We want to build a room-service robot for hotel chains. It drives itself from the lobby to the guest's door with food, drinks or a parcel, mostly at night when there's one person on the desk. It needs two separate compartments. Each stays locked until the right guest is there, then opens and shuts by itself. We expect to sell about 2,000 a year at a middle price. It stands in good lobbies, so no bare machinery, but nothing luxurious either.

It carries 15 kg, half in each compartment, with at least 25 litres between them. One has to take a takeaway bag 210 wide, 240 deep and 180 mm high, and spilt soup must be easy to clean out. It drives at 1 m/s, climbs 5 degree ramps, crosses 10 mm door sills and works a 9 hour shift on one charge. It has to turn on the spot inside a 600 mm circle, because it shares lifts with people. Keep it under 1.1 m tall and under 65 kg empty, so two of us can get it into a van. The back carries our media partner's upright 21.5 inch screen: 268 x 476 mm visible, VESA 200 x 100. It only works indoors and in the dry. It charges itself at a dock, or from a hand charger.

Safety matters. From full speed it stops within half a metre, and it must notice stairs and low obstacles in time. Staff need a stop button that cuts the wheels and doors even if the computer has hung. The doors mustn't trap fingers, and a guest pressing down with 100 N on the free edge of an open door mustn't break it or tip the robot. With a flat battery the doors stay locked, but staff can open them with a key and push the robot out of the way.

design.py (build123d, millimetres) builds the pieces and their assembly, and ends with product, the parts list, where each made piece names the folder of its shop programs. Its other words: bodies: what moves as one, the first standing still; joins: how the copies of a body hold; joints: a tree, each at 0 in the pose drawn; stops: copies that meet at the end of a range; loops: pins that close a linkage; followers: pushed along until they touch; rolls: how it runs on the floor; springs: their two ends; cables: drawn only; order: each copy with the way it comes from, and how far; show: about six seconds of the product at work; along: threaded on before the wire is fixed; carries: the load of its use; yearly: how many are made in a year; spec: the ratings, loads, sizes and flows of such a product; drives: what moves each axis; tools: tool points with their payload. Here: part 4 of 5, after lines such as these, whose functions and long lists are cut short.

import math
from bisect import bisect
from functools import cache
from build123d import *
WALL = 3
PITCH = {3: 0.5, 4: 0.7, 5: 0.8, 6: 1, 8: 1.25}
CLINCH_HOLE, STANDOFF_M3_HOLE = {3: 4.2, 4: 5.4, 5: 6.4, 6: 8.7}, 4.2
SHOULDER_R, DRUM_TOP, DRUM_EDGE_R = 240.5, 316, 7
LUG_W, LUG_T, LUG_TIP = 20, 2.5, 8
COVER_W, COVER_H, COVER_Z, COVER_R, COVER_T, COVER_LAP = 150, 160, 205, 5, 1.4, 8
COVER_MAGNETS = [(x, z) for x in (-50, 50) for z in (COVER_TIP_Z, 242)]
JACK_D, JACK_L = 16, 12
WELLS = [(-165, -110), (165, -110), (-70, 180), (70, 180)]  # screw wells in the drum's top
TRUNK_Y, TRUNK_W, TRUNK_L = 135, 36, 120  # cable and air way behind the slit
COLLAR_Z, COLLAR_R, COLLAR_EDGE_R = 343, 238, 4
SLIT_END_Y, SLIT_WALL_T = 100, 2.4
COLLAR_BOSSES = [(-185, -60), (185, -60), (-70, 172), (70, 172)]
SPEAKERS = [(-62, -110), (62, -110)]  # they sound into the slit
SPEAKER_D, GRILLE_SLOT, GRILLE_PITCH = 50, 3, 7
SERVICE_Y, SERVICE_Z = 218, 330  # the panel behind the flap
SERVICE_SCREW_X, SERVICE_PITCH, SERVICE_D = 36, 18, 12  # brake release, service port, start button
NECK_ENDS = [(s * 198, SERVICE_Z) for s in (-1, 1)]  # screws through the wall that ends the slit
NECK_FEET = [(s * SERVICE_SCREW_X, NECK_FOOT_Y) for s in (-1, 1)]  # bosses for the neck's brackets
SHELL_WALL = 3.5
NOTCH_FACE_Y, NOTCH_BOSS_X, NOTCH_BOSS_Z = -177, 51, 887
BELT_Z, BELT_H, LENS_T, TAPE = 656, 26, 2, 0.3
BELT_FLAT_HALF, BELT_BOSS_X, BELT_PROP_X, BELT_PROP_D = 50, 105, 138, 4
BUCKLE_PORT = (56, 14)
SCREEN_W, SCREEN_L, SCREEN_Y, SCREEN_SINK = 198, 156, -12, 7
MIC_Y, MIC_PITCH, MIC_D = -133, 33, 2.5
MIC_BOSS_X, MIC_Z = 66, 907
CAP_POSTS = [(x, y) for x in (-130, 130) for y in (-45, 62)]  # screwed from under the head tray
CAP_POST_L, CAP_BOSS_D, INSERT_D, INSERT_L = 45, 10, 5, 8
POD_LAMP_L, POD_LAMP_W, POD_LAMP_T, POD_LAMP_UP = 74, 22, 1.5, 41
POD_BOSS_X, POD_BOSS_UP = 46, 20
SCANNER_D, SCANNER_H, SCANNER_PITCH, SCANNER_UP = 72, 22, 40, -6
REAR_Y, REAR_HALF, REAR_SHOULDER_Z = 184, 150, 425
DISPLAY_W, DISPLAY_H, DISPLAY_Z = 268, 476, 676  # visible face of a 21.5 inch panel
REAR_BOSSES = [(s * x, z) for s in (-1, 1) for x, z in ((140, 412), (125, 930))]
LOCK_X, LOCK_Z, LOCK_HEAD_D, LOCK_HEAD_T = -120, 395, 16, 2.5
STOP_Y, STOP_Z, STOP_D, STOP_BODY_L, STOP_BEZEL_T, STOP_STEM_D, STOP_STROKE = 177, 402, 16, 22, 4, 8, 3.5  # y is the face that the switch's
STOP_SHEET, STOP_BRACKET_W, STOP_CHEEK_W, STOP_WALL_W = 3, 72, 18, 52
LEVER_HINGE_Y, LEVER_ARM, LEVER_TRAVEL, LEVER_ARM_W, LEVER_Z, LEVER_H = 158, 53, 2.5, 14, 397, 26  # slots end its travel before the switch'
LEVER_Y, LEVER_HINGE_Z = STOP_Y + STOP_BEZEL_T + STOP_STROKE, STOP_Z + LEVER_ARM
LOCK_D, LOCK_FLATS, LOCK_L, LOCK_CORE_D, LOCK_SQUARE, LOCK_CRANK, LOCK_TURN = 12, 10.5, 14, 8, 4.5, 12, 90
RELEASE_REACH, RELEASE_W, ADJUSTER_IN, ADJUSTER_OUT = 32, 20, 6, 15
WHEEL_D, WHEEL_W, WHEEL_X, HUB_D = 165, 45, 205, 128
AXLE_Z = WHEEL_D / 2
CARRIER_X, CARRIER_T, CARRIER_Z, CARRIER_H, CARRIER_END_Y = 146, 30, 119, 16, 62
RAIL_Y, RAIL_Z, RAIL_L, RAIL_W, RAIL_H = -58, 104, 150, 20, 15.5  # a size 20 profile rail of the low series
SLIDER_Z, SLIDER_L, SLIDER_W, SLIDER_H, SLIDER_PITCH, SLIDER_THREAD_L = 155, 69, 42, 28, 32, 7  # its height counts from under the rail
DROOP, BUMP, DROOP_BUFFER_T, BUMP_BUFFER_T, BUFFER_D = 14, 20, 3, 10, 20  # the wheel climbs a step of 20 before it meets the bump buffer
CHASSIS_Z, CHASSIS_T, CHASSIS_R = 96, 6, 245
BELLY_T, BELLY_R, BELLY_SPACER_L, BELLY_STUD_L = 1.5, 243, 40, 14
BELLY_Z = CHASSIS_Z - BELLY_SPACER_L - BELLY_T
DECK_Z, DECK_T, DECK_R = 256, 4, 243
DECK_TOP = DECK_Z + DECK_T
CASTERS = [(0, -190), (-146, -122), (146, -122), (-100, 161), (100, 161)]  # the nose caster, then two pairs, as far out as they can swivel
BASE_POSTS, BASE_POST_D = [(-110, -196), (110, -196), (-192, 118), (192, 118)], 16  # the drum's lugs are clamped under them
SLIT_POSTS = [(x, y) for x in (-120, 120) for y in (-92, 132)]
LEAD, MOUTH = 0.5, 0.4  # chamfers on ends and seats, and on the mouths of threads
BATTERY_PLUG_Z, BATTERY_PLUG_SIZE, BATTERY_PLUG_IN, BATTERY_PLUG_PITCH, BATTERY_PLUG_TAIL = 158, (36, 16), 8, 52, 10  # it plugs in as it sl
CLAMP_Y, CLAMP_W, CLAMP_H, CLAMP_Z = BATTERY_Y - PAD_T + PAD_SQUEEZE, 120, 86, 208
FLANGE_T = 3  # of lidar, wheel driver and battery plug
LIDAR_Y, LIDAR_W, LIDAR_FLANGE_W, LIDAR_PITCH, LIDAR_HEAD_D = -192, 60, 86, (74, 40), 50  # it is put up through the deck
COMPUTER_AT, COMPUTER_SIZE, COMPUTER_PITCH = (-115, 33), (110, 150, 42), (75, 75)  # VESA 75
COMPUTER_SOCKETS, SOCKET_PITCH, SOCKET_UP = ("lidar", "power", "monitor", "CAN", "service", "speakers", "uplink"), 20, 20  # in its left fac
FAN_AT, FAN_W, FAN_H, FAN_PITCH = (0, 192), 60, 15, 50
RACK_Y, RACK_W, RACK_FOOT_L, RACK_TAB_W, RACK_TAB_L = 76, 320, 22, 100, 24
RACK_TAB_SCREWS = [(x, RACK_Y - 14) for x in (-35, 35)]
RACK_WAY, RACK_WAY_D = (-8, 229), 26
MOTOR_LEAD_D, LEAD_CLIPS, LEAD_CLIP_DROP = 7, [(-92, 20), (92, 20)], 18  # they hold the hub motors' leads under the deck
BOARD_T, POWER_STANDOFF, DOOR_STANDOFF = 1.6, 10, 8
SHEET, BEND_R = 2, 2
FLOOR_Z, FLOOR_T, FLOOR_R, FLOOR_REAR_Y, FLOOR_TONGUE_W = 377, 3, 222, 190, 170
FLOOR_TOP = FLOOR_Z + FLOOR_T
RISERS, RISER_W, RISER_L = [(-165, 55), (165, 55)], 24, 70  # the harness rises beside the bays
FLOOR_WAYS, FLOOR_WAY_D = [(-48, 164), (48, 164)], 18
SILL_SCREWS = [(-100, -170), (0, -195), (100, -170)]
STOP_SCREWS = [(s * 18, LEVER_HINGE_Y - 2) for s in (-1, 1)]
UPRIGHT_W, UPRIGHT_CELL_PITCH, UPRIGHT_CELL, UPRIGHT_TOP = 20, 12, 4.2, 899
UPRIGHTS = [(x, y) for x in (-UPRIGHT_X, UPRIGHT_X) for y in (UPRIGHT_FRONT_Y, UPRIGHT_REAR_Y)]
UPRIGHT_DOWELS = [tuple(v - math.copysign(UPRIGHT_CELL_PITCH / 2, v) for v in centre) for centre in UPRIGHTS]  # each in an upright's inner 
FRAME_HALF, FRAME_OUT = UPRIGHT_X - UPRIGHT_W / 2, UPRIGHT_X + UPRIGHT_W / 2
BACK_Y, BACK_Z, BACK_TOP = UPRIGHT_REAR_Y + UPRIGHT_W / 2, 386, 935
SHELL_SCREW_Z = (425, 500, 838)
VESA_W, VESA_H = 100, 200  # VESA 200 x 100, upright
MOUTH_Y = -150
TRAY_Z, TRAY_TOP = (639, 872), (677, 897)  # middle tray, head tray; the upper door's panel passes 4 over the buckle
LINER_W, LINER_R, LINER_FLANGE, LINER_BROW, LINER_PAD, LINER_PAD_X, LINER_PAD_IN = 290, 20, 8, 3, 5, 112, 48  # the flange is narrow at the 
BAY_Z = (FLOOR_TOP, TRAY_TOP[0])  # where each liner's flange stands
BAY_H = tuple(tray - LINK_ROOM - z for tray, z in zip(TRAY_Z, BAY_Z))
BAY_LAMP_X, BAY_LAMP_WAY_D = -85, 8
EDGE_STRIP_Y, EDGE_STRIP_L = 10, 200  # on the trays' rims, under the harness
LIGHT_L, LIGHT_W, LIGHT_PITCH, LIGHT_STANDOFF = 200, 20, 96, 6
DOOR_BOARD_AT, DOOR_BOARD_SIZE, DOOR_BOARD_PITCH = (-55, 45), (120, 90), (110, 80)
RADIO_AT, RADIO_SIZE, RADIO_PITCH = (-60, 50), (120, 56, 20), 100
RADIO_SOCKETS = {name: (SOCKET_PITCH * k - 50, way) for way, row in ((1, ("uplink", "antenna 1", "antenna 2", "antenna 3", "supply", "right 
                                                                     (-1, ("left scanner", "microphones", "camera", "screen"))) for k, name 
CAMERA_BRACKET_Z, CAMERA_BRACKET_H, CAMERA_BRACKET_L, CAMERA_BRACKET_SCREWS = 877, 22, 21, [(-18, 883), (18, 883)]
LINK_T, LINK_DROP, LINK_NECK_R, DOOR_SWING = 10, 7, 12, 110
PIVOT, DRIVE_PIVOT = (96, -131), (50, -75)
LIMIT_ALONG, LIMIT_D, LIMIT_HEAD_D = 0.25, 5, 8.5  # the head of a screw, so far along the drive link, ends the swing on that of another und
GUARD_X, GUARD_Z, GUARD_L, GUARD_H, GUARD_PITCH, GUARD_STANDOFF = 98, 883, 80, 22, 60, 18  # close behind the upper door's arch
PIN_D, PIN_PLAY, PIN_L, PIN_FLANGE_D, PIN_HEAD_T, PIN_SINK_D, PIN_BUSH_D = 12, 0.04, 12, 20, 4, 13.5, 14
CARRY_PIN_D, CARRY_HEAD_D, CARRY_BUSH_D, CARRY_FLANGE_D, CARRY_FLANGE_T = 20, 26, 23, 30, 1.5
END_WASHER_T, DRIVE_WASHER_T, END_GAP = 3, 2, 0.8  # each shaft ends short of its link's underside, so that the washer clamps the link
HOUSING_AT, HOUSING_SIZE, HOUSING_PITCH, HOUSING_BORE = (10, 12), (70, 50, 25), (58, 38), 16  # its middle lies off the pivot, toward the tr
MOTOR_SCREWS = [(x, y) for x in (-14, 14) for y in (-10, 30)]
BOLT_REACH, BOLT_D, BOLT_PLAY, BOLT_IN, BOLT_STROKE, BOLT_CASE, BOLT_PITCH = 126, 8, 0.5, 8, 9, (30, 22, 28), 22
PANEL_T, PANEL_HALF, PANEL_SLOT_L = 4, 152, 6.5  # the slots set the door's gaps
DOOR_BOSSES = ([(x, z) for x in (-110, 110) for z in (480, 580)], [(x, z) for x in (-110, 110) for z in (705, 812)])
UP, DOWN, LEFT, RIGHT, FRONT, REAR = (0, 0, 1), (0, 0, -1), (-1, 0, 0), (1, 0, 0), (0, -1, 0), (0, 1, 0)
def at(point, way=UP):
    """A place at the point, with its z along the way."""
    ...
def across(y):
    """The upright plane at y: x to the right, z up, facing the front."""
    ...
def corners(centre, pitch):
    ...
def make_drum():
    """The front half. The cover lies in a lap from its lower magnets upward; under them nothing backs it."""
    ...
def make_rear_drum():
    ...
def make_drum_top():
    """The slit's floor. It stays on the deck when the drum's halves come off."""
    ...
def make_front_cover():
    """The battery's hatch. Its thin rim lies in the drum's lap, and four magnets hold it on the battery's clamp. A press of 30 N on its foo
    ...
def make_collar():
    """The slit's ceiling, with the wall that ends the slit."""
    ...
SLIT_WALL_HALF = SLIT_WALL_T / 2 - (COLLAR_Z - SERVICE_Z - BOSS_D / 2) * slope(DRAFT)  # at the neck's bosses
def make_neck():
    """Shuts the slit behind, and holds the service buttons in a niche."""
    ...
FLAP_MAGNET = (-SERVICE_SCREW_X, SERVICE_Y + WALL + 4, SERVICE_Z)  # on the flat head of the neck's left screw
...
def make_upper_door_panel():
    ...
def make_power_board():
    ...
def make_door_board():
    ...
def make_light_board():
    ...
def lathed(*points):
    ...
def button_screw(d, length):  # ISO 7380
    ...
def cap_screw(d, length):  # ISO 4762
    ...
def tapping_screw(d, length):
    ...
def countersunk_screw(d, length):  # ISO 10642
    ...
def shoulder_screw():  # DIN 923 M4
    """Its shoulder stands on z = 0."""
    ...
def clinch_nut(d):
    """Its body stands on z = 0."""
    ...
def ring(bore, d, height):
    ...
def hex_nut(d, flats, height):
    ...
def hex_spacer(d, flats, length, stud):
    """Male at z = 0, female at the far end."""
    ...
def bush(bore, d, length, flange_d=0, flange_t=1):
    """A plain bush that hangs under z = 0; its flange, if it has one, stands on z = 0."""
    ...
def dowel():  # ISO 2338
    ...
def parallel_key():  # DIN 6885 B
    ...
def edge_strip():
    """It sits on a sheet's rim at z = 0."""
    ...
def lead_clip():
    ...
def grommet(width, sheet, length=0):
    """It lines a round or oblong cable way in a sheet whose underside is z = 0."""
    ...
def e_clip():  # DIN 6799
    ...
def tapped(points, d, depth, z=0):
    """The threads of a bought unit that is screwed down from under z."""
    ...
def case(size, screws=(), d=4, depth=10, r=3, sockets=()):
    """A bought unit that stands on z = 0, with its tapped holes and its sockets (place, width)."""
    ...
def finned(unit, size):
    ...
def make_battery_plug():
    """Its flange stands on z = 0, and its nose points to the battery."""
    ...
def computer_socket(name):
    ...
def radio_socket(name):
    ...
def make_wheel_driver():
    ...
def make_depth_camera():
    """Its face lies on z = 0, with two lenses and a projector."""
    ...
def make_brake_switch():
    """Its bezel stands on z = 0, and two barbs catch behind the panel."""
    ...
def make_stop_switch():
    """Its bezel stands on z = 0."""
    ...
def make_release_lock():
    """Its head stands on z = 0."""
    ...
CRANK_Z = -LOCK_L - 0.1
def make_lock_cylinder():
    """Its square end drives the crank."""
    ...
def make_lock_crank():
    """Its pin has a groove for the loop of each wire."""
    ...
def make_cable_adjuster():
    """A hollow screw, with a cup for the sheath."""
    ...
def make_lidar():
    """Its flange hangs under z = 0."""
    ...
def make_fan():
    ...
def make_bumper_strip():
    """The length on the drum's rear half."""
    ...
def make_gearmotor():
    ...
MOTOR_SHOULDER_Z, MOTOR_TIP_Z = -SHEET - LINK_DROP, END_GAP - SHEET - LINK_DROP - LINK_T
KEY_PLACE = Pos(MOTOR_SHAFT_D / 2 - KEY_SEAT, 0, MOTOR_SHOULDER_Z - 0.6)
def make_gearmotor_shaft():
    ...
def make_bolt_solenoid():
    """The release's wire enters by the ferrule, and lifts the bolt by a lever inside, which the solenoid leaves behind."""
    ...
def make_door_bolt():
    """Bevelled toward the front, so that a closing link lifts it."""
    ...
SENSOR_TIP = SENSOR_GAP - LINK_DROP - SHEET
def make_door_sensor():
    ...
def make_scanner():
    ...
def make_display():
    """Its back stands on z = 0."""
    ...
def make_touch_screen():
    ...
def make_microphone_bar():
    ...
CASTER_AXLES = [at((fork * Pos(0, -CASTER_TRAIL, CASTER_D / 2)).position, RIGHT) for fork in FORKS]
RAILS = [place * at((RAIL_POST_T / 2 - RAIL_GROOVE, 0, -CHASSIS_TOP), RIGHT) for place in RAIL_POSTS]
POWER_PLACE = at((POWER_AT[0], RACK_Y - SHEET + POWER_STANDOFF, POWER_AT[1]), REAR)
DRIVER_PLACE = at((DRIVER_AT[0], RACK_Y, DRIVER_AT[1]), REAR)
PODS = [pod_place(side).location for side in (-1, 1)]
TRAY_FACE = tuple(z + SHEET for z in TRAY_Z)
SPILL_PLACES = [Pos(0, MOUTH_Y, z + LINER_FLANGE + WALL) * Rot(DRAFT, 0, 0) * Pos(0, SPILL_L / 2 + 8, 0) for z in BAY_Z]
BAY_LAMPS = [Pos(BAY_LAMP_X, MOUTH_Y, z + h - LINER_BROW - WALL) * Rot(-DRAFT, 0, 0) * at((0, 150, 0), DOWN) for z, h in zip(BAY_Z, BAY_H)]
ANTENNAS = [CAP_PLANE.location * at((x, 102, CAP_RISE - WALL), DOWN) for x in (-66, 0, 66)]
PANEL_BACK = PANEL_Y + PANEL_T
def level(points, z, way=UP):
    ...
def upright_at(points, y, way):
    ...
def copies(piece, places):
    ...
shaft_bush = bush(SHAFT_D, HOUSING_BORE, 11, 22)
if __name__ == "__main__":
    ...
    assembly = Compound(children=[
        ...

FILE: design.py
        *copies(clinch_nut(5), level(RACK_TAB_SCREWS, DECK_Z - SHEET, DOWN)),  # Tab clinch nut
        *copies(button_screw(5, 10), level(RACK_TAB_SCREWS, DECK_TOP)),  # Tab screw
        at((RACK_WAY[0], RACK_Y - SHEET, RACK_WAY[1]), REAR) * grommet(RACK_WAY_D, SHEET),  # Panel grommet-1
        *copies(clinch_nut(4), upright_at(DRIVER_SCREWS, RACK_Y - SHEET, FRONT) + upright_at(BATTERY_PLUG_SCREWS, RACK_Y, REAR)),  # Panel clinch nut
        DRIVER_PLACE * make_wheel_driver(),  # Wheel driver-1
        *copies(button_screw(4, 8), upright_at(DRIVER_SCREWS, RACK_Y + FLANGE_T, REAR)),  # Driver screw
        at((0, RACK_Y - SHEET, BATTERY_PLUG_Z), FRONT) * make_battery_plug(),  # Battery plug-1
        *copies(button_screw(4, 8), upright_at(BATTERY_PLUG_SCREWS, RACK_Y - SHEET - FLANGE_T, FRONT)),  # Battery plug screw
        *copies(ring(3, STANDOFF_M3_HOLE, POWER_STANDOFF), upright_at(POWER_SCREWS, RACK_Y - SHEET, REAR)),  # Power board standoff
        POWER_PLACE * make_power_board(),  # Power board-1
        *copies(button_screw(3, 6), upright_at(POWER_SCREWS, RACK_Y - SHEET + POWER_STANDOFF + BOARD_T, REAR)),  # Power board screw
        # deck
        Pos(0, 0, DECK_Z) * make_deck_plate(),  # Deck plate-1
        *copies(clinch_nut(5), level(WELLS, DECK_Z, DOWN)),  # Deck clinch nut
        Pos(0, TRUNK_Y, DECK_Z) * grommet(TRUNK_W, DECK_T, TRUNK_L),  # Trunk grommet-1
        *copies(button_screw(6, 16), level(DECK_SCREWS, DECK_TOP)),  # Deck screw
        *copies(make_slit_post(), level(SLIT_POSTS, DECK_TOP)),  # Slit post
        *copies(button_screw(8, 16), level(SLIT_POSTS, DECK_Z, DOWN) + level(SLIT_POSTS, FLOOR_TOP)),  # Slit post screw
        Pos(0, LIDAR_Y, DECK_Z) * make_lidar(),  # Lidar-1
        *copies(button_screw(4, 8), level(LIDAR_SCREWS, DECK_Z - FLANGE_T, DOWN)),  # Lidar screw
        Pos(*COMPUTER_AT, DECK_TOP) * finned(case(COMPUTER_SIZE, corners((0, 0), COMPUTER_PITCH), sockets=[(computer_socket(name), 14) for name in COMPUTER_SOCKETS]), COMPUTER_SIZE),  # Computer-1
        *copies(button_screw(4, 12), level(COMPUTER_SCREWS, DECK_Z, DOWN)),  # Deck unit screw
        Pos(*FAN_AT, DECK_Z - FAN_H) * make_fan(),  # Fan-1
        *copies(button_screw(4, 20), level(FAN_SCREWS, DECK_Z - FAN_H, DOWN)),  # Fan screw
        *copies(lead_clip(), level(LEAD_CLIPS, DECK_Z)),  # Lead clip
        # base covers
        make_drum(),  # Drum-1
        make_rear_drum(),  # Rear drum-1
        make_drum_top(),  # Drum top-1
        *copies(ring(6.4, 12, 1.6), level(BASE_POSTS, BELLY_Z - LUG_T, DOWN)),  # Lug washer
        *copies(button_screw(6, 16), level(BASE_POSTS, BELLY_Z - LUG_T - 1.6, DOWN)),  # Lug screw
        make_front_cover(),  # Front cover-1
        *copies(lathed((0, 0), (4, 0), (4, 3), (0, 3)), upright_at(COVER_MAGNETS, CLAMP_Y - SHEET, FRONT)),  # Cover magnet
        *copies(make_bumper_strip(), [Rot(0, 0, turn) for turn in (180, 0)]),  # Bumper strip
        *copies(cap_screw(5, 10), level(WELLS, DECK_TOP + WALL)),  # Drum screw
        *copies(make_neck_bracket(), level([(s * SERVICE_SCREW_X, SERVICE_Y) for s in (-1, 1)], DRUM_TOP)),  # Neck bracket
        *copies(tapping_screw(3.5, 13), level(NECK_FEET, DRUM_TOP + SHEET)),  # Neck bracket screw
        *copies(clinch_nut(4), upright_at([(s * SERVICE_SCREW_X, SERVICE_Z) for s in (-1, 1)], SERVICE_Y - SHEET, FRONT)),  # Neck clinch nut
        make_neck(),  # Neck-1
        *copies(cap_screw(4, 8), upright_at([(s * SERVICE_SCREW_X, SERVICE_Z) for s in (-1, 1)], SERVICE_Y + WALL, REAR)),  # Neck screw
        *copies(tapping_screw(3.5, 13), upright_at(NECK_ENDS, SLIT_END_Y - 2 - SLIT_WALL_HALF, FRONT)),  # Neck end screw
        at((SERVICE_PITCH, SERVICE_Y + WALL, SERVICE_Z), REAR) * lathed((0, -16), (SERVICE_D / 2, -16), (SERVICE_D / 2, 0), (7, 0), (7, 1.5), (4.5, 1.5), (4.5, 4), (0, 4)),  # Service button-1
        at((-SERVICE_PITCH, SERVICE_Y + WALL, SERVICE_Z), REAR) * make_brake_switch(),  # Brake switch-1
        at((0, SERVICE_Y + WALL, SERVICE_Z), REAR) * lathed((0, -16), (SERVICE_D / 2, -16), (SERVICE_D / 2, 0), (7, 0), (7, 1.5), (4.5, 1.5), (4.5, -6), (0, -6)),  # Service port-1
        *copies(hex_nut(SERVICE_D, 14, 2.5), upright_at([(x, SERVICE_Z) for x in (0, SERVICE_PITCH)], SERVICE_Y, FRONT) + [at((LOCK_X, REAR_Y - WALL - SHEET, LOCK_Z), FRONT)]),  # Panel nut
        make_service_flap(),  # Service flap-1
        at(FLAP_MAGNET, REAR) * lathed((0, 0), (3, 0), (3, 3), (0, 3)),  # Flap magnet-1
        make_collar(),  # Collar-1
        *copies(lathed((21, 0), (SPEAKER_D / 2, 0), (SPEAKER_D / 2, 4), (15, 11), (15, 20), (0, 20), (0, 7), (7, 7)), level(SPEAKERS, COLLAR_Z + WALL)),  # Speaker
        *copies(tapping_screw(4.2, 16), level(COLLAR_BOSSES, FLOOR_TOP)),  # Collar screw
        # cargo frame
        Pos(0, 0, FLOOR_Z) * make_floor_plate(),  # Floor plate-1
        *copies(grommet(FLOOR_WAY_D, FLOOR_T), level(FLOOR_WAYS, FLOOR_Z)),  # Floor grommet
        *copies(clinch_nut(4), level(SILL_SCREWS + STOP_SCREWS, FLOOR_Z, DOWN)),  # Floor clinch nut
        *copies(grommet(RISER_W, FLOOR_T, RISER_L), [place * Rot(0, 0, 90) for place in level(RISERS, FLOOR_Z)]),  # Riser grommet
        *copies(dowel(), level(UPRIGHT_DOWELS, FLOOR_Z)),  # Upright dowel
        *copies(make_upright(), level(UPRIGHTS, FLOOR_TOP)),  # Upright
        *copies(button_screw(6, 16), level(UPRIGHTS, FLOOR_Z, DOWN)),  # Upright screw
        make_middle_tray(),  # Middle tray-1
        make_head_tray(),  # Head tray-1
        *copies(clinch_nut(5), [place * Rot(180, 0, 0) for bay in (0, 1) for place in tray_bolts(bay)]),  # Tray clinch nut
        *copies(button_screw(5, 25), [place * Pos(0, 0, SHEET + UPRIGHT_W) for bay in (0, 1) for place in tray_bolts(bay)]),  # Tray screw
        *copies(edge_strip(), [Pos(s * (FRAME_HALF - SHEET / 2), EDGE_STRIP_Y, z) for z in TRAY_TOP for s in (-1, 1)]),  # Edge strip
        across(BACK_Y + SHEET).location * make_back_plate(),  # Back plate-1
        *copies(clinch_nut(5), upright_at(BACK_SCREWS, BACK_Y + SHEET, REAR)),  # Back clinch nut
        *copies(button_screw(5, 25), upright_at(BACK_SCREWS, BACK_Y - UPRIGHT_W, FRONT)),  # Back screw
        make_lower_liner(),  # Lower liner-1
        make_upper_liner(),  # Upper liner-1
        *copies(button_screw(4, 12), upright_at(liner_pads(0) + liner_pads(1), BACK_Y - LINER_PAD - WALL, FRONT)),  # Liner screw
        *copies(clinch_nut(4), upright_at(liner_pads(0) + liner_pads(1), BACK_Y + SHEET, REAR)),  # Liner clinch nut
        *copies(grommet(BAY_LAMP_WAY_D, WALL), upright_at([(BAY_LAMP_X, lamp_lead_z(bay)) for bay in (0, 1)], BACK_Y - LINER_PAD, FRONT)),  # Liner grommet
        at((0, MOUTH_Y, BAY_Z[0] + (BAY_H[0] + LINER_FLANGE - LINER_BROW) / 2), FRONT) * make_lower_seal(),  # Lower seal-1
        at((0, MOUTH_Y, BAY_Z[1] + (BAY_H[1] + LINER_FLANGE - LINER_BROW) / 2), FRONT) * make_upper_seal(),  # Upper seal-1
        *copies(case((10, 220, 3), r=1), BAY_LAMPS),  # Bay lamp
        *copies(make_spill_tray(), SPILL_PLACES),  # Spill tray
        # door drives
        *copies(make_gearmotor(), [Pos(*DRIVE_PIVOT, z) for z in TRAY_FACE]),  # Door gearmotor
        *copies(make_gearmotor_shaft(), [Pos(*DRIVE_PIVOT, z) for z in TRAY_FACE]),  # Gearmotor shaft
        *copies(button_screw(4, 8), [place for z in TRAY_Z for place in level(GEARBOX_SCREWS, z, DOWN)]),  # Gearmotor screw
        *copies(make_pivot_housing(), [Pos(*PIVOT, z) for z in TRAY_FACE]),  # Pivot housing
        *copies(dowel(), [place for z in TRAY_Z for place in level(HOUSING_DOWELS, z - LEAD)]),  # Housing dowel
        *copies(button_screw(5, 12), [place for z in TRAY_Z for place in level(HOUSING_SCREWS, z, DOWN)]),  # Housing screw
        *copies(shaft_bush, [at((*PIVOT, z), DOWN) for z in TRAY_FACE]),  # Lower shaft bush
        *copies(shaft_bush, [Pos(*PIVOT, z + HOUSING_SIZE[2]) for z in TRAY_FACE]),  # Upper shaft bush
        *copies(make_link_shaft(), [Pos(*PIVOT, z) for z in LINK_TOP]),  # Link shaft
        *copies(e_clip(), [Pos(*PIVOT, z + CLIP_Z) for z in LINK_TOP]),  # Shaft clip
        *copies(make_carrying_link(), [Pos(*PIVOT, z - LINK_T) for z in LINK_TOP]),  # Carrying link
        *copies(ring(6.4, 22, END_WASHER_T), [at((*PIVOT, z - LINK_T), DOWN) for z in LINK_TOP]),  # Link washer
        *copies(button_screw(6, 16), [at((*PIVOT, z - LINK_T - END_WASHER_T), DOWN) for z in LINK_TOP]),  # Link screw
        *copies(bush(CARRY_PIN_D, CARRY_BUSH_D, LINK_T, CARRY_FLANGE_D, CARRY_FLANGE_T), [Pos(*CARRY_PIN, z) for z in LINK_TOP]),  # Carrying bush
        *copies(make_drive_link(), [Pos(*DRIVE_PIVOT, z - LINK_T) for z in LINK_TOP]),  # Drive link
        *copies(cap_screw(LIMIT_D, 8), [Pos(*DRIVE_PIVOT, z) * Pos(LIMIT_AT) for z in LINK_TOP] + [at((*LIMIT_STOP, z), DOWN) for z in TRAY_Z]),  # Limit screw
        *copies(clinch_nut(LIMIT_D), [Pos(*LIMIT_STOP, z) for z in TRAY_FACE]),  # Limit clinch nut
        *copies(parallel_key(), [Pos(*DRIVE_PIVOT, z) * KEY_PLACE for z in TRAY_FACE]),  # Drive key
        *copies(ring(4.3, 18, DRIVE_WASHER_T), [at((*DRIVE_PIVOT, z - LINK_T), DOWN) for z in LINK_TOP]),  # Drive washer
        *copies(button_screw(4, 10), [at((*DRIVE_PIVOT, z - LINK_T - DRIVE_WASHER_T), DOWN) for z in LINK_TOP]),  # Drive screw
        *copies(bush(PIN_D, PIN_BUSH_D, LINK_T, PIN_FLANGE_D), [Pos(*DRIVE_PIN, z) for z in LINK_TOP]),  # Drive bush
        *copies(make_door_pin(), [Pos(*DRIVE_PIN, z) for z in SHELF_Z]),  # Door pin
        *copies(make_carrying_pin(), [Pos(*CARRY_PIN, z) for z in SHELF_Z]),  # Carrying pin
        *copies(countersunk_screw(6, 25), [place for z in SHELF_Z for place in level(PIN_SCREWS, z + PIN_L + PIN_HEAD_T)]),  # Pin screw
        *copies(clinch_nut(6), [place for z in SHELF_Z for place in level(PIN_SCREWS, z - PANEL_T, DOWN)]),  # Shelf clinch nut
        *copies(make_bolt_solenoid(), [Pos(*BOLT_AT, z) for z in TRAY_FACE]),  # Bolt solenoid
        *copies(make_door_bolt(), [Pos(*BOLT_AT, z) for z in TRAY_FACE]),  # Door bolt
        *copies(button_screw(3, 6), [place for z in TRAY_Z for place in level(BOLT_SCREWS, z, DOWN)]),  # Solenoid screw
        *copies(make_door_sensor(), [Pos(*SENSOR_AT, z) for z in TRAY_FACE]),  # Door sensor
        *copies(hex_nut(8, 13, 4), [at((*SENSOR_AT, z), DOWN) for z in TRAY_Z]),  # Sensor nut
        *copies(make_link_guard(), upright_at([(s * GUARD_X, GUARD_Z) for s in (-1, 1)], MOUTH_Y - GUARD_STANDOFF, REAR)),  # Link guard
        *copies(ring(3, STANDOFF_M3_HOLE, GUARD_STANDOFF), upright_at(GUARD_SCREWS, MOUTH_Y - GUARD_STANDOFF, REAR)),  # Guard standoff
        *copies(button_screw(3, 6), upright_at(GUARD_SCREWS, MOUTH_Y + SHEET, REAR)),  # Guard screw
        make_lower_door_panel(),  # Lower door panel-1
        make_upper_door_panel(),  # Upper door panel-1
        *copies(tapping_screw(3.5, 13), upright_at(DOOR_BOSSES[0] + DOOR_BOSSES[1], PANEL_BACK, REAR)),  # Door screw
        # boards and units in the body
        *copies(ring(3, STANDOFF_M3_HOLE, DOOR_STANDOFF), level(corners(DOOR_BOARD_AT, DOOR_BOARD_PITCH), TRAY_Z[0])),  # Door board standoff
        Pos(*DOOR_BOARD_AT, TRAY_Z[0] + DOOR_STANDOFF) * make_door_board(),  # Door board-1
        *copies(button_screw(3, 6), level(corners(DOOR_BOARD_AT, DOOR_BOARD_PITCH), TRAY_Z[0] + DOOR_STANDOFF + BOARD_T)),  # Door board screw
        *copies(ring(3, STANDOFF_M3_HOLE, LIGHT_STANDOFF), LIGHT_SCREWS),  # Light board standoff
        *copies(make_light_board(), [place * Pos(0, 0, LIGHT_STANDOFF) for place in LIGHT_PLACES]),  # Light board
        *copies(button_screw(3, 6), [place * Pos(0, 0, LIGHT_STANDOFF + BOARD_T) for place in LIGHT_SCREWS]),  # Light board screw
        at((0, BELT_FACE_Y + WALL, BELT_Z), REAR) * case((BUCKLE_PORT[0] + 12, BUCKLE_PORT[1] + 6, 4), r=2),  # Buckle display-1
        make_camera_bracket(),  # Camera bracket-1
        *copies(clinch_nut(3), upright_at(CAMERA_BRACKET_SCREWS, MOUTH_Y - SHEET, FRONT)),  # Camera clinch nut
        *copies(button_screw(3, 6), upright_at(CAMERA_BRACKET_SCREWS, MOUTH_Y + SHEET, REAR)),  # Camera bracket screw
        CAMERA_PLACE * make_depth_camera(),  # Depth camera-1
        *copies(button_screw(3, 6), [hole * Pos(0, 0, SHEET) for hole in CHEEK_HOLES]),  # Camera screw
        Pos(*RADIO_AT, TRAY_FACE[1]) * case(RADIO_SIZE, RADIO_HOLES, 3, 6, sockets=[(radio_socket(name), 8 if "antenna" in name else 14) for name in RADIO_SOCKETS]),  # Radio unit-1
        *copies(button_screw(3, 6), level(RADIO_SCREWS, TRAY_Z[1], DOWN)),  # Radio screw
        make_stop_bracket(),  # Stop bracket-1
        *copies(button_screw(4, 10), level(STOP_SCREWS, FLOOR_TOP + STOP_SHEET)),  # Stop bracket screw
        at((0, STOP_Y, STOP_Z), REAR) * make_stop_switch(),  # Stop switch-1
        at((0, STOP_Y, STOP_Z), REAR) * lathed((0, -8), (STOP_STEM_D / 2, -8), (STOP_STEM_D / 2, LEVER_Y - STOP_Y - 0.6), (1, LEVER_Y - STOP_Y), (0, LEVER_Y - STOP_Y)),  # Stop plunger-1
        at((0, STOP_Y - STOP_SHEET, STOP_Z), FRONT) * ring(STOP_D, 21, 3),  # Stop lock ring-1
        make_stop_lever(),  # Stop lever-1
        *copies(shoulder_screw(), LEVER_SCREWS),  # Lever screw
        *copies(tapping_screw(3.5, 13), upright_at(KEY_SCREWS, LEVER_Y, FRONT)),  # Stop key screw
        make_release_bracket(),  # Release bracket-1
        *copies(make_cable_adjuster(), ADJUSTERS),  # Cable adjuster
        *copies(hex_nut(4, 7, 2), ADJUSTERS),  # Adjuster nut
        # body covers
        make_sill(),  # Sill-1
        *copies(countersunk_screw(4, 8), level(SILL_SCREWS, FLOOR_TOP + WALL)),  # Sill screw
        make_left_shell(),  # Left shell-1
        make_right_shell(),  # Right shell-1
        *copies(tapping_screw(3.5, 30), [at((math.copysign(FRAME_HALF, x), y, z), LEFT if x > 0 else RIGHT) for x, y in UPRIGHTS for z in SHELL_SCREW_Z]),  # Shell screw
        *copies(make_side_lens(), [Pos(0, 0, BELT_Z) * Rot(0, turn, 0) for turn in (180, 0)]),  # Side lens
        make_front_lens(),  # Front lens-1
        *copies(tapping_screw(3.5, 13), upright_at([(s * BELT_BOSS_X, BELT_Z) for s in (-1, 1)], MOUTH_Y + SHEET, REAR)),  # Lens screw
        at((0, BELT_FACE_Y, BELT_Z), FRONT) * make_buckle_ring(),  # Buckle ring-1
        at((0, BELT_FACE_Y, BELT_Z), FRONT) * make_buckle_window(),  # Buckle window-1
        *copies(make_pod_cover(), PODS),  # Pod cover
        *copies(tapping_screw(3.5, 13), [pod * at((s * POD_BOSS_X, POD_BOSS_UP, -SHELL_WALL), DOWN) for pod in PODS for s in (-1, 1)]),  # Pod screw
        *copies(make_pod_lens(), [pod * POD_SLOPE.location for pod in PODS]),  # Pod lens
        *copies(case((56, 7, 3), r=1), [pod * Pos(0, POD_LAMP_UP, 0) for pod in PODS]),  # Pod lamp
        *copies(make_scanner(), [pod * Pos(0, SCANNER_UP, 0) for pod in PODS]),  # Side scanner
        *copies(button_screw(3, 10), [pod * at((s * SCANNER_PITCH / 2, SCANNER_UP, -SHELL_WALL), DOWN) for pod in PODS for s in (-1, 1)]),  # Scanner screw
        make_lower_door(),  # Lower door-1
        make_upper_door(),  # Upper door-1
        make_camera_window(),  # Camera window-1
        *copies(tapping_screw(3.5, 13), upright_at([(s * NOTCH_BOSS_X, NOTCH_BOSS_Z) for s in (-1, 1)], MOUTH_Y + SHEET, REAR)),  # Window screw
        at((0, BACK_Y + SHEET, DISPLAY_Z), REAR) * Rot(0, 0, 180) * make_display(),  # Rear display-1
        *copies(button_screw(4, 10), upright_at(VESA_SCREWS, BACK_Y, FRONT)),  # Display screw
        make_rear_panel(),  # Rear panel-1
        *copies(tapping_screw(4.2, 16), upright_at(REAR_BOSSES, BACK_Y, FRONT)),  # Rear panel screw
        make_stop_key(),  # Stop key-1
        LOCK_PLACE * make_release_lock(),  # Release lock-1
        LOCK_PLACE * make_lock_cylinder(),  # Lock cylinder-1
        LOCK_PLACE * make_lock_crank(),  # Lock crank-1
        LOCK_PLACE * at((0, 0, CRANK_Z - SHEET), DOWN) * button_screw(3, 6),  # Crank screw-1
        make_cap(),  # Cap-1
        *copies(ring(4, INSERT_D, -INSERT_L), level(CAP_POSTS, CAP_BOSS_Z, DOWN)),  # Cap insert
        *copies(hex_spacer(4, 7, CAP_POST_L, 7), level(CAP_POSTS, CAP_BOSS_Z, DOWN)),  # Cap post
        *copies(button_screw(4, 8), level(CAP_POSTS, TRAY_Z[1], DOWN)),  # Cap screw
        SCREEN_SEAT.location * Pos(0, SCREEN_Y, 0) * make_touch_screen(),  # Touch screen-1
        Pos(0, MIC_Y, MIC_Z) * make_microphone_bar(),  # Microphone bar-1
        *copies(tapping_screw(3.5, 9.5), level([(s * MIC_BOSS_X, MIC_Y) for s in (-1, 1)], MIC_Z - 2.5, DOWN)),  # Microphone screw

        *copies(case((54, 14, 1), r=1), ANTENNAS),  # Antenna
    ])


# ================================================================ product
def run(name, last, first=1):
    return [f"{name}-{k}" for k in range(first, last + 1)]


def share(name, count, k):
    """The k-th lot of count copies."""
    return run(name, count * (k + 1), count * k + 1)


def put(names, way=None, travel=30):
    step = {"put": [names] if isinstance(names, str) else names}
    return {**step, "from": list(way), "travel": travel} if way else step


def group(name, *steps):
    return {"group": name, "steps": list(steps)}


def joined(names, hosts, how):
    return [[name, host, how] for name, host in zip(names, [hosts] * len(names) if isinstance(hosts, str) else hosts)]


def made(name, material, finish):
    return {name: {"folder": name.lower().replace(" ", "_"), "material": material, "finish": finish}}


def standard(size, *names):
    return {name: {"bought": size} for name in names}


def unit(what, grams, finish="black plastic", material="ABS", **more):
    return {"bought": what, "grams": grams, "finish": finish, "material": material, **more}


def thread(d, pitch, start, end, male=True):
    return {"male": male, "d": d, "pitch": pitch, "from": [0, 0, start], "to": [0, 0, end]}


WHITE, GREEN, STEEL_PAINT = "#f1eeea plastic", "#1fe8b4 plastic", "black paint"
HUB_MOTOR = "hub servo motor 6.5 inch with soft rubber tread 55 Shore A, brushless 24 V 62 W 5 A, 5 N m, Hall sensors and 4096 count encoder, IP41"
CASTER = "plate swivel caster 75 mm, ball race, polyurethane tread, 60 kg"
BALL_RAIL = "linear ball guide size 20, low series, rail 150 mm with one sealed block, 21 kN and 160 N m static"
GEARMOTOR = "right-angle gear motor 58 x 40, 24 V 10 W, 150:1, back-drivable at 0.6 N m, with 20 mm pilot, 12 mm keyed shaft, 7 N m overload clutch and Hall encoder"
BOLT = "solenoid bolt 12 V 6 W, 8 mm bolt with 9 mm stroke, sprung shut, with position switch and mechanical override for a Bowden cable"
STOP_SWITCH = "stop switch 16 mm, spring return, 2 NC with positive opening at 1.5 of 3.5 mm, 24 V 3 A"
LOCK = "keyed cam lock M12, quarter turn, key free only at rest"
SIDES, BAYS, TRAYS = ("left", "right"), ("lower", "upper"), ("Middle tray-1", "Head tray-1")

pieces = {
    **made("Drum", "ABS", WHITE), **made("Rear drum", "ABS", WHITE), **made("Drum top", "ABS", WHITE),
    **made("Front cover", "ABS", WHITE), **made("Collar", "ABS", WHITE), **made("Neck", "ABS", WHITE), **made("Service flap", "ABS", WHITE),
    **made("Sill", "ABS", WHITE), **made("Left shell", "PC-ABS", WHITE), **made("Right shell", "PC-ABS", WHITE), **made("Rear panel", "PC-ABS", WHITE),
    **made("Lower door", "PC-ABS", WHITE), **made("Upper door", "PC-ABS", WHITE), **made("Pod cover", "ABS", WHITE), **made("Cap", "PC-ABS", "#5a5253 plastic"),
    **made("Front lens", "PC", GREEN), **made("Side lens", "PC", GREEN), **made("Pod lens", "acrylic", GREEN), **made("Buckle ring", "acrylic", "#1868d8 plastic"),
    **made("Buckle window", "acrylic", "#14161f plastic"), **made("Camera window", "PC", "#121212 plastic"), **made("Stop key", "ABS", "#e0404e plastic"),
    **made("Charge block", "PC-ABS V0", "black plastic"), **made("Charge contact", "brass C260", "nickel"),
    **made("Lower liner", "ABS", "#c9cacc plastic"), **made("Upper liner", "ABS", "#c9cacc plastic"), **made("Spill tray", "PP", "#77797d plastic"),
    **made("Lower seal", "foam", "black foam"), **made("Upper seal", "foam", "black foam"), **made("Battery pad", "foam", "black foam"),
    **made("Chassis plate", "mild steel S235", STEEL_PAINT), **made("Belly plate", "steel DC01", STEEL_PAINT), **made("Deck plate", "aluminium 5052-H32", "aluminium"),
    **made("Floor plate", "mild steel S235", "zinc steel"), **made("Back plate", "steel DC01", "zinc steel"), **made("Middle tray", "steel DC01", "zinc steel"), **made("Head tray", "steel DC01", "zinc steel"),
    **made("Battery tray", "steel DC01", "zinc steel"), **made("Battery strap", "steel DC01", "zinc steel"), **made("Battery clamp", "steel DC01", "zinc steel"),
    **made("Charge bracket", "steel DC01", "zinc steel"), **made("Neck bracket", "steel DC01", "zinc steel"), **made("Stop bracket", "steel DC01", "zinc steel"),
    **made("Stop lever", "steel DC01", "zinc steel"), **made("Release bracket", "steel DC01", "zinc steel"), **made("Drop bracket", "steel DC01", "zinc steel"),
    **made("Camera bracket", "steel DC01", "zinc steel"), **made("Electrics panel", "aluminium 5052-H32", "aluminium"),
    **made("Lower door panel", "aluminium 5052-H32", "aluminium"), **made("Upper door panel", "aluminium 5052-H32", "aluminium"),
    **made("Drive link", "mild steel S235", "zinc steel"), **made("Carrying link", "mild steel S235", "zinc steel"), **made("Link guard", "aluminium 5052-H32", "aluminium"),
    **made("Link shaft", "stainless steel 303", "stainless steel"), **made("Door pin", "stainless steel 303", "stainless steel"), **made("Carrying pin", "stainless steel 303", "stainless steel"),
    **made("Rail post", "aluminium 6061-T6", "aluminium"),
    **made("Pivot housing", "aluminium 6061-T6", "aluminium"), **made("Wheel carrier", "aluminium 6061-T6", "aluminium"), **made("Guide", "aluminium 6061-T6", "aluminium"),
    **made("Base post", "aluminium 6061-T6", "aluminium"), **made("Slit post", "free-cutting steel 11SMnPb30", "zinc steel"), **made("Upright", "aluminium 6063-T6", "aluminium"),
    **made("Spring", "spring steel", "zinc steel"),
    **made("Power board", "FR4", "green"), **made("Door board", "FR4", "green"), **made("Light board", "FR4", "white"),
    "Hub stator": unit(HUB_MOTOR, 1150, "steel", "steel", threads=tapped(AXLE_HOLES, 6, 14)),
    "Hub rotor": unit(HUB_MOTOR, 700, "aluminium", "aluminium"),
    "Tyre": unit(HUB_MOTOR, 350, "black rubber", "rubber"),
    "Rail": unit(BALL_RAIL, 310, "steel", "steel"),
    "Rail slider": unit(BALL_RAIL, 240, "steel", "steel", threads=tapped(SLIDER_HOLES, 5, -SLIDER_THREAD_L, SLIDER_H)),
    "Caster plate": unit(CASTER, 130, "zinc steel", "steel"),
    "Caster fork": unit(CASTER, 150, "zinc steel", "steel"),
    "Caster wheel": unit(CASTER, 120, "#4b4d50 plastic", "PA6"),
    "Door gearmotor": unit(GEARMOTOR, 330, "zinc steel", "zinc", threads=tapped(MOTOR_SCREWS, 4, 9)),
    "Gearmotor shaft": unit(GEARMOTOR, 55, "steel", "steel", threads=tapped([(0, 0)], 4, 10, MOTOR_TIP_Z)),
    "Bolt solenoid": unit(BOLT, 80, "zinc steel", "steel", threads=tapped(BOLT_HOLES, 3, 6)),
    "Door bolt": unit(BOLT, 12, "nickel", "steel"),
    "Stop switch": unit(STOP_SWITCH, 18, threads=[thread(STOP_D, 1, 0, -12)]),
    "Stop plunger": unit(STOP_SWITCH, 2),
    "Stop lock ring": unit("lock ring M16 x 1", 2, threads=[thread(STOP_D, 1, 0, 3, male=False)]),
    "Lever screw": unit("shoulder screw DIN 923 M4 x 4", 2, "zinc steel", "steel", threads=[thread(4, PITCH[4], 0, -6)]),
    "Release lock": unit(LOCK, 9, "blackened steel", "zinc", threads=[thread(LOCK_D, 1, 0, -LOCK_L)]),
    "Lock cylinder": unit(LOCK, 6, "blackened steel", "zinc", threads=tapped([(0, 0)], 3, 7, CRANK_Z - SHEET)),
    "Lock crank": unit("crank cam for an M12 cam lock, 12 mm throw", 5, "zinc steel", "steel"),
    "Cable adjuster": unit("Bowden cable adjuster M4 x 14", 2, "nickel", "brass", threads=[thread(4, PITCH[4], ADJUSTER_OUT - 7, -ADJUSTER_IN)]),
    "Charge jack": unit("panel socket M12, T-coded, 63 V 12 A, with M16 x 1.5 bush", 18, "blackened steel", "brass", threads=[thread(JACK_D, 1.5, 0, -JACK_L)]),
    "Jack nut": unit("panel nut M16 x 1.5", 3, "nickel", "brass", threads=[thread(JACK_D, 1.5, 0, 3, male=False)]),
    "Battery": unit("lithium-ion battery pack 24 V 35 Ah, with protection board, thermistor, on/off input and 30 A blade fuse", 4400, "#2458b8 plastic"),
    "Battery plug": unit("floating blind-mate battery connector, 2 x 40 A and 4 signal pins", 45),
    "Lidar": unit("2D lidar, 240 degrees, 15 Hz, 12 V 3 W", 230),
    "Computer": unit("box computer with inertial unit, 12 V 18 W", 950, "dark grey paint", "aluminium", threads=tapped(corners((0, 0), COMPUTER_PITCH), 4, 10)),
    "Wheel driver": unit("two-channel hub servo driver, 24 V, 2 x 15 A, CAN, with separate logic supply, latching stop input, five limit inputs and dynamic-brake relays", 430, "black paint", "aluminium"),
    "Fan": unit("fan 60 x 15, 12 V 1.2 W", 35),
    "Rear display": unit("open-frame display 21.5 inch with player, 12 V 14 W", 2600, "#e3e6f0 plastic", threads=tapped(corners((0, 0), (VESA_W, VESA_H)), 4, 10)),
    "Touch screen": unit("touch screen 8 inch with cover glass and controller, 5 V 3 W", 330, "#3b3a42 plastic"),
    "Depth camera": unit("depth camera, 87 x 58 degrees, with fixed lead, USB 5 V 2 W", 25,
                         threads=[{"male": False, "d": 3, "pitch": PITCH[3], "from": list(hole.position), "to": list((hole * Pos(0, 0, -6)).position)} for hole in CAMERA_HOLES]),
    "Side scanner": unit("scanning time-of-flight sensor, 5 V 1 W", 75, threads=tapped([(s * SCANNER_PITCH / 2, 0) for s in (-1, 1)], 3, 8)),
    "Drop sensor": unit("time-of-flight drop sensor, 0.03 to 2 m, 3 degree beam, 100 Hz, switching output, 5 V 0.3 W", 8, threads=tapped(DROP_HOLES, 3, 7)),
    "Door sensor": unit("inductive proximity sensor M8, 2 mm, NPN open collector, 24 V", 15, "nickel", "brass", threads=[thread(8, 1, 0, SENSOR_TIP)]),
    "Radio unit": unit("4G, Wi-Fi and lift radio with five-port USB hub, 5 V 2 W", 170, "aluminium", "aluminium", threads=tapped(RADIO_HOLES, 3, 6)),
    "Antenna": unit("self-adhesive antenna", 2),
    "Microphone bar": unit("microphone array, USB 5 V", 12, "green plastic"),
    "Buckle display": unit("status display with proximity sensor, 5 V 0.3 W", 9),
    "Speaker": unit("speaker 50 mm, 4 ohm 3 W", 45),
    "Bumper strip": unit("pressure-sensitive safety edge 17 x 2.5, two-wire", 40, "#1c35c8 plastic", "TPE"),
    "Floor lamp": unit("LED strip 12 V 0.7 W, green", 8, GREEN, "PC"),
    "Bay lamp": unit("LED strip 12 V 1 W, white", 9, "white plastic", "PC"),
    "Pod lamp": unit("LED module 12 V 0.25 W", 2, "white plastic", "PC"),
    "Service port": unit("USB-C panel socket M12", 7, "nickel", "brass", threads=[thread(SERVICE_D, 1, 0, -12)]),
    "Brake switch": unit("snap-in rocker switch 19 x 19, three-pole, on-off, 24 V 12 A", 8),
    "Service button": unit("push button M12, two-pole, momentary, 24 V 1 A", 7, "nickel", "brass", threads=[thread(SERVICE_D, 1, 0, -12)]),
    "Panel nut": unit("panel nut M12 x 1", 1.2, "nickel", "brass", threads=[thread(SERVICE_D, 1, 0, 2.5, male=False)]),
    **{name: unit("polymer flanged bush 14 x 16 x 12", 1.1, "#d9c98a plastic", "acetal (POM)") for name in ("Lower shaft bush", "Upper shaft bush")},
    "Carrying bush": unit("steel-backed PTFE flanged bush 20 x 23 x 11.5", 11, "zinc steel", "steel"),
    "Drive bush": unit("polymer flanged bush 12 x 14 x 11", 0.8, "#d9c98a plastic", "acetal (POM)"),
    "Drive key": unit("parallel key 4 x 4 x 8, DIN 6885 B", 1, "steel", "steel"),
    "Droop buffer": unit("rubber washer 9.5 x 20 x 3", 0.9, "black rubber", "rubber"),
    "Bump buffer": unit("polyurethane buffer ring 9.5 x 20 x 10, 90 Shore A", 3, "#c8641e rubber", "TPU"),
    "Belly grommet": unit("rubber grommet for a 10 mm hole", 0.4, "black rubber", "rubber"),
    "Floor grommet": unit("rubber grommet for an 18 mm hole", 1, "black rubber", "rubber"),
    "Panel grommet": unit("rubber grommet for a 26 mm hole", 1.5, "black rubber", "rubber"),
    "Riser grommet": unit("rubber grommet strip, cut for a 24 x 70 slot", 3, "black rubber", "rubber"),
    "Trunk grommet": unit("rubber grommet strip, cut for a 36 x 120 slot", 5, "black rubber", "rubber"),
    "Liner grommet": unit("rubber grommet for an 8 mm hole", 0.3, "black rubber", "rubber"),
    "Edge strip": unit("self-adhesive rubber edge strip for 2 mm sheet", 3, "black rubber", "rubber"),
    "Lead clip": unit("self-adhesive cable clip 19 x 19, for 7 mm", 2, "white plastic", "PA6"),
    "Link washer": unit("shaft end washer 6.4 x 22 x 3", 8, "zinc steel", "steel"),
    "Drive washer": unit("shaft end washer 4.3 x 18 x 2", 4, "zinc steel", "steel"),
    "Spring washer": unit("fender washer 6.4 x 30 x 2", 10, "zinc steel", "steel"),
    "Belly spacer": unit("hexagon spacer M6 x 40, male and female", 27, "zinc steel", "steel", threads=[thread(6, 1, 0, -BELLY_STUD_L), thread(6, 1, BELLY_SPACER_L, BELLY_SPACER_L - 15, male=False)]),
    "Cap post": unit("hexagon spacer M4 x 45, male and female", 14, "zinc steel", "steel", threads=[thread(4, 0.7, 0, -7), thread(4, 0.7, CAP_POST_L, CAP_POST_L - 10, male=False)]),
    **standard("ISO7380 M8x16", "Slit post screw"),
    **standard("ISO7380 M6x16", "Guide screw", "Post screw", "Deck screw", "Upright screw", "Link screw", "Lug screw"),
    **standard("ISO7380 M6x10", "Belly screw"),
    **standard("ISO7380 M6x8", "Caster screw"),
    **standard("ISO7380 M5x35", "Slider screw"),
    **standard("ISO7380 M5x25", "Tray screw", "Back screw"),
    **standard("ISO7380 M5x12", "Housing screw"),
    **standard("ISO7380 M5x10", "Strap screw", "Tab screw"),
    **standard("ISO7380 M5x8", "Clamp screw", "Panel foot screw"),
    **standard("ISO7380 M4x20", "Fan screw"),
    **standard("ISO7380 M4x12", "Deck unit screw", "Liner screw"),
    **standard("ISO7380 M4x10", "Display screw", "Drive screw", "Stop bracket screw"),
    **standard("ISO7380 M4x8", "Charge bracket screw", "Gearmotor screw", "Drop bracket screw", "Cap screw", "Driver screw", "Battery plug screw", "Lidar screw"),
    **standard("ISO7380 M3x10", "Scanner screw"),
    **standard("ISO7380 M3x6", "Drop sensor screw", "Power board screw", "Door board screw", "Light board screw", "Camera screw", "Camera bracket screw", "Radio screw", "Solenoid screw",
               "Guard screw", "Crank screw"),
    **standard("ISO4762 M6x40", "Axle screw"),
    **standard("ISO4762 M5x16", "Rail screw"),
    **standard("ISO4762 M5x10", "Drum screw"),
    **standard("ISO4762 M5x8", "Limit screw"),
    **standard("ISO4762 M4x8", "Neck screw"),
    **standard("ISO10642 M6x25", "Pin screw"),
    **standard("ISO10642 M4x8", "Sill screw"),
    **standard("ROD M6x50", "Spring stud"),
    **standard("ISO7040 M6", "Spring nut"),
    **standard("ISO7089 M6", "Lug washer"),
    **standard("ISO2338 4x12", "Post dowel", "Housing dowel", "Upright dowel"),
    **standard("TAPPING 4.2x16", "Collar screw", "Rear panel screw"),
    **standard("TAPPING 3.5x30", "Shell screw"),
    **standard("TAPPING 3.5x13", "Charge block screw", "Neck bracket screw", "Neck end screw", "Lens screw", "Pod screw", "Window screw", "Door screw", "Stop key screw"),
    **standard("TAPPING 3.5x9.5", "Microphone screw"),
    **standard("CLINCH M5", "Deck clinch nut", "Tray clinch nut", "Back clinch nut", "Strap clinch nut", "Tab clinch nut", "Limit clinch nut"),
    **standard("CLINCH M4", "Neck clinch nut", "Floor clinch nut", "Liner clinch nut", "Panel clinch nut"),
    **standard("CLINCH M3", "Camera clinch nut"),
    **standard("CLINCH M6", "Shelf clinch nut"),
    **standard("INSERT M4x8", "Cap insert"),
    **standard("STANDOFF M3x18", "Guard standoff"),
    **standard("STANDOFF M3x10", "Power board standoff"),
    **standard("STANDOFF M3x8", "Door board standoff"),
    **standard("STANDOFF M3x6", "Light board standoff"),
    **standard("STUD M3x10", "Contact stud"),
    **standard("ISO4032 M3", "Contact nut", "Lug nut"),
    **standard("ISO4035 M8x1", "Sensor nut"),
    **standard("ISO4035 M4", "Adjuster nut"),
    **standard("DIN6799 12", "Shaft clip"),
    **standard("MAGNET 6x3", "Flap magnet"),
    **standard("MAGNET 8x3", "Cover magnet"),
}

bodies, joints, loops, stops, springs, drives = {"base": ["Chassis plate-1"]}, [], [], [], [], []
for k, side in enumerate(SIDES):
    n, x = k + 1, (2 * k - 1)
    bodies[f"{side} carrier"] = [f"Wheel carrier-{n}", f"Rail slider-{n}", *share("Slider screw", 4, k), f"Hub stator-{n}", *share("Axle screw", 4, k)]
    bodies[f"{side} wheel"] = [f"Hub rotor-{n}", f"Tyre-{n}"]
    joints += [{"name": f"{side} suspension", "type": "slide", "on": "base", "moves": f"{side} carrier", "at": list((RAILS[k] * Pos(0, SLIDER_Z, RAIL_H / 2)).position), "axis": UP, "range": [-DROOP, BUMP]},
               {"name": f"{side} wheel", "type": "hinge", "on": f"{side} carrier", "moves": f"{side} wheel", "at": [x * WHEEL_X, 0, AXLE_Z], "axis": RIGHT}]
    stops += [{"joint": f"{side} suspension", "at": end, "between": [f"Wheel carrier-{n}", f"{name}-{n}"]} for end, name in ((-DROOP, "Droop buffer"), (BUMP, "Bump buffer"))]
    springs.append({"copy": f"Spring-{n}", "from": [f"{side} carrier", [*GUIDES[k], CARRIER_Z + CARRIER_H]], "to": ["base", [*GUIDES[k], GUIDE_TOP]]})
    drives.append({"joint": f"{side} wheel", "by": [f"Hub stator-{n}", f"Hub rotor-{n}"], "rated": 5, "peak": 12, "speed": 700})  # 61 W, and 1 m/s
for n, ((x, y), axle) in enumerate(zip(CASTERS, CASTER_AXLES), 1):
    bodies[f"caster fork {n}"], bodies[f"caster wheel {n}"] = [f"Caster fork-{n}"], [f"Caster wheel-{n}"]
    joints += [{"name": f"caster swivel {n}", "type": "hinge", "on": "base", "moves": f"caster fork {n}", "at": [x, y, CHASSIS_Z - 10], "axis": UP},
               {"name": f"caster wheel {n}", "type": "hinge", "on": f"caster fork {n}", "moves": f"caster wheel {n}", "at": list(axle.position), "axis": RIGHT}]
for k, bay in enumerate(BAYS):
    n, name, z = k + 1, bay.capitalize(), LINK_TOP[k] - LINK_T / 2
    bodies[f"{bay} bolt"] = [f"Door bolt-{n}"]
    bodies[f"{bay} drive link"] = [f"Drive link-{n}", f"Gearmotor shaft-{n}", f"Drive key-{n}", f"Drive washer-{n}", f"Drive screw-{n}", f"Drive bush-{n}", f"Limit screw-{n}"]
    bodies[f"{bay} carrying link"] = [f"Carrying link-{n}", f"Link shaft-{n}", f"Shaft clip-{n}", f"Link washer-{n}", f"Link screw-{n}", f"Carrying bush-{n}"]
    bodies[f"{bay} door"] = [f"{name} door-1", f"{name} door panel-1", *share("Door screw", 4, k), f"Door pin-{n}", f"Carrying pin-{n}", *share("Pin screw", 2, k), *share("Shelf clinch nut", 2, k)]
    joints += [{"name": f"{bay} bolt", "type": "slide", "on": "base", "moves": f"{bay} bolt", "at": [*BOLT_AT, TRAY_FACE[k]], "axis": UP, "range": [0, BOLT_STROKE]},
               {"name": f"{bay} door", "type": "hinge", "on": "base", "moves": f"{bay} drive link", "at": [*DRIVE_PIVOT, z], "axis": UP, "range": [0, DOOR_SWING], "after": {f"{bay} bolt": BOLT_STROKE}},
               {"name": f"{bay} door pin", "type": "hinge", "on": f"{bay} drive link", "moves": f"{bay} door", "at": [*DRIVE_PIN, z], "axis": UP},
               {"name": f"{bay} carrying link", "type": "hinge", "on": "base", "moves": f"{bay} carrying link", "at": [*PIVOT, TRAY_FACE[k] + HOUSING_SIZE[2] / 2], "axis": UP}]
    loops.append({"between": [f"{bay} door", f"{bay} carrying link"], "at": [*CARRY_PIN, z], "axis": UP})
    stops.append({"joint": f"{bay} door", "at": DOOR_SWING, "between": [f"Limit screw-{n}", f"Limit screw-{n + 2}"]})
    drives += [{"joint": f"{bay} door", "by": [f"Door gearmotor-{n}", f"Gearmotor shaft-{n}"], "rated": 2, "peak": 5, "speed": 115},
               {"joint": f"{bay} bolt", "by": [f"Bolt solenoid-{n}", f"Door bolt-{n}"], "rated": 3, "peak": 6, "speed": 90}]
bodies["stop key"], bodies["stop plunger"] = ["Stop key-1", "Stop lever-1", *run("Stop key screw", 4)], ["Stop plunger-1"]
bodies["door release"] = ["Lock cylinder-1", "Lock crank-1", "Crank screw-1"]
KEY_SWING = math.degrees(LEVER_TRAVEL / LEVER_ARM)
joints += [{"name": "stop key", "type": "hinge", "on": "base", "moves": "stop key", "at": [0, LEVER_HINGE_Y, LEVER_HINGE_Z], "axis": LEFT, "range": [0, KEY_SWING], "holds_by": "hand"},
           {"name": "stop plunger", "type": "slide", "on": "base", "moves": "stop plunger", "at": [0, STOP_Y, STOP_Z], "axis": FRONT, "range": [0, STOP_STROKE], "holds_by": ["Stop switch-1", "Stop plunger-1"]},
           {"name": "door release", "type": "hinge", "on": "base", "moves": "door release", "at": [LOCK_X, REAR_Y - LOCK_L / 2, LOCK_Z], "axis": FRONT, "range": [0, LOCK_TURN],
            "holds_by": ["Release lock-1", "Lock cylinder-1"]}]
followers = [{"joint": "stop plunger", "between": ["Stop plunger-1", "Stop lever-1"], "toward": -1}]
bodies["service flap"] = ["Service flap-1", "Flap magnet-1"]
joints.append({"name": "service flap", "type": "slide", "on": "base", "moves": "service flap", "at": FLAP_MAGNET, "axis": REAR, "range": [0, 30], "comes_out": True,
               "holds_by": ["Flap magnet-1", "Neck screw-1"]})
bodies["front cover"] = ["Front cover-1", *run("Cover magnet", 4)]
joints.append({"name": "front cover", "type": "slide", "on": "base", "moves": "front cover", "at": [0, CLAMP_Y - SHEET, COVER_Z], "axis": FRONT, "range": [0, 40], "comes_out": True,
               "holds_by": ["Cover magnet-1", "Battery clamp-1"]})

joins = [
    *joined(run("Post dowel", 4), "Chassis plate-1", "press"),
    *joined(run("Droop buffer", 2) + run("Bump buffer", 2), run("Guide", 2) * 2, "press"),
    *joined(run("Floor lamp", 2), "Belly plate-1", "glue"),
    *joined(run("Belly grommet", 2), "Belly plate-1", "snap"),
    ["Trunk grommet-1", "Deck plate-1", "snap"],
    ["Panel grommet-1", "Electrics panel-1", "snap"],
    ["Brake switch-1", "Neck-1", "snap"],
    *joined(run("Floor grommet", 2) + run("Riser grommet", 2), "Floor plate-1", "snap"),
    *joined(run("Liner grommet", 2), ["Lower liner-1", "Upper liner-1"], "snap"),
    *joined(run("Edge strip", 4), [TRAYS[0]] * 2 + [TRAYS[1]] * 2, "glue"),
    *joined(run("Lead clip", 2), "Deck plate-1", "glue"),
    ["Battery pad-1", "Battery clamp-1", "glue"],
    *joined(run("Strap clinch nut", 2), "Battery strap-1", "press"),
    *joined(run("Neck clinch nut", 2), run("Neck bracket", 2), "press"),
    *joined(run("Floor clinch nut", 5) + run("Upright dowel", 4), "Floor plate-1", "press"),
    *joined(run("Cap insert", 4), "Cap-1", "press"),
    *joined(run("Contact stud", 4), ["Charge contact-1"] * 2 + ["Charge contact-2"] * 2, "press"),
    *joined(run("Deck clinch nut", 4), "Deck plate-1", "press"),
    *joined(run("Tab clinch nut", 2) + run("Panel clinch nut", 6) + run("Power board standoff", 4), "Electrics panel-1", "press"),
    *joined(run("Camera clinch nut", 2), "Camera bracket-1", "press"),
    *joined(run("Bumper strip", 2), ["Drum-1", "Rear drum-1"], "glue"),
    *joined(run("Cover magnet", 4), "Front cover-1", "glue"),
    ["Flap magnet-1", "Service flap-1", "glue"],
    *joined(run("Speaker", 2), "Collar-1", "glue"),
    *joined(run("Tray clinch nut", 4) + run("Door board standoff", 4) + run("Light board standoff", 6), TRAYS[0], "press"),
    *joined(run("Tray clinch nut", 8, 5), TRAYS[1], "press"),
    *joined(run("Back clinch nut", 6) + run("Liner clinch nut", 8), "Back plate-1", "press"),
    *joined(run("Shelf clinch nut", 4), ["Lower door panel-1"] * 2 + ["Upper door panel-1"] * 2, "press"),
    *joined(run("Lower shaft bush", 2) + run("Upper shaft bush", 2), run("Pivot housing", 2) * 2, "press"),
    *joined(run("Carrying bush", 2), run("Carrying link", 2), "press"),
    *joined(run("Drive bush", 2), run("Drive link", 2), "press"),
    *joined(run("Limit clinch nut", 2), TRAYS, "press"),
    *joined(run("Housing dowel", 4), ["Pivot housing-1"] * 2 + ["Pivot housing-2"] * 2, "press"),
    *joined(run("Guard standoff", 4), ["Link guard-1"] * 2 + ["Link guard-2"] * 2, "press"),
    *joined(["Lower seal-1", "Upper seal-1", *run("Bay lamp", 2)], ["Lower liner-1", "Upper liner-1"] * 2, "glue"),
    *joined(run("Spill tray", 2), ["Lower liner-1", "Upper liner-1"], "rests"),
    *joined(run("Side lens", 2) + run("Pod lamp", 2), ["Left shell-1", "Right shell-1"] * 2, "glue"),
    *joined(run("Pod lens", 2), run("Pod cover", 2), "glue"),
    *joined(["Buckle ring-1", "Buckle window-1", "Buckle display-1"], "Front lens-1", "glue"),
    *joined(["Touch screen-1", *run("Antenna", 3)], "Cap-1", "glue"),
]


def wheel_steps(k):
    """The slider is run to the rail's top for the middle screw."""
    n, out, inward, (low, middle, high) = k + 1, (LEFT, RIGHT)[k], (RIGHT, LEFT)[k], share("Rail screw", 3, k)
    return [group(f"{SIDES[k]} wheel unit", put(f"Rail post-{n}"), put([f"Rail-{n}", f"Rail slider-{n}"], out), put([low, high], out),
                  {**put(middle, out), "aside": {f"Rail slider-{n}": [0, 0, RAIL_Z + RAIL_L - SLIDER_Z - SLIDER_L / 2]}},
                  put(f"Wheel carrier-{n}", out), put(share("Slider screw", 4, k), out, 40),
                  put([f"Hub stator-{n}", f"Hub rotor-{n}", f"Tyre-{n}"], out), put(share("Axle screw", 4, k), inward, 45),
                  group(f"guide {n}", put(f"Guide-{n}"), put(f"Bump buffer-{n}", DOWN, 70), put(f"Spring stud-{n}", UP, 20)), put(f"@guide {n}", UP, 45), put(f"Droop buffer-{n}", DOWN, 10)),
            put(f"@{SIDES[k]} wheel unit", UP, 110)]


def drop_steps(k):
    n, back = k + 1, Plane(DROP_SENSORS[k]).z_dir
    return [group(f"drop sensor {n}", put(f"Drop bracket-{n}"), put(f"Drop sensor-{n}", Plane(DROP_MOUNTS[k]).y_dir, 40), put(share("Drop sensor screw", 2, k), -back, 10)),
            put(f"@drop sensor {n}", DOWN), put(share("Drop bracket screw", 2, k), DOWN, 12)]


def drive_steps(k):
    """A door's drive and its bolt, built onto their tray."""
    n = k + 1
    return [put(share("Tray clinch nut", 4, k)[:2], RIGHT, 5), put(share("Tray clinch nut", 4, k)[2:], LEFT, 5), put(share("Edge strip", 2, k), UP, 10),
            put(f"Limit clinch nut-{n}", UP, 5), put(f"Limit screw-{n + 2}", DOWN, 12),
            group(f"pivot {n}", put(f"Pivot housing-{n}"), put([f"Lower shaft bush-{n}", *share("Housing dowel", 2, k)], DOWN, 15), put(f"Upper shaft bush-{n}", UP, 15)), put(f"@pivot {n}", UP),
            put(share("Housing screw", 4, k), DOWN, 15), put([f"Door gearmotor-{n}", f"Gearmotor shaft-{n}"], UP), put(share("Gearmotor screw", 4, k), DOWN, 12),
            put([f"Bolt solenoid-{n}", f"Door bolt-{n}"], UP), put(share("Solenoid screw", 2, k), DOWN, 10),
            put(f"Door sensor-{n}", UP), put(f"Sensor nut-{n}", DOWN, 10), put(f"Link shaft-{n}", DOWN, 45), put(f"Shaft clip-{n}", LEFT, 20),
            group(f"carrying link {n}", put(f"Carrying link-{n}"), put(f"Carrying bush-{n}", UP, 15), put(f"Carrying pin-{n}", UP, 20)),
            put(f"@carrying link {n}", DOWN, 15), put(f"Link washer-{n}", DOWN, 5), put(f"Link screw-{n}", DOWN, 20),
            group(f"drive link {n}", put(f"Drive link-{n}"), put([f"Drive bush-{n}", f"Limit screw-{n}"], UP, 15), put(f"Door pin-{n}", UP, 20)),
            put(f"Drive key-{n}", RIGHT, 8), put(f"@drive link {n}", DOWN, 15), put(f"Drive washer-{n}", DOWN, 5), put(f"Drive screw-{n}", DOWN, 15)]
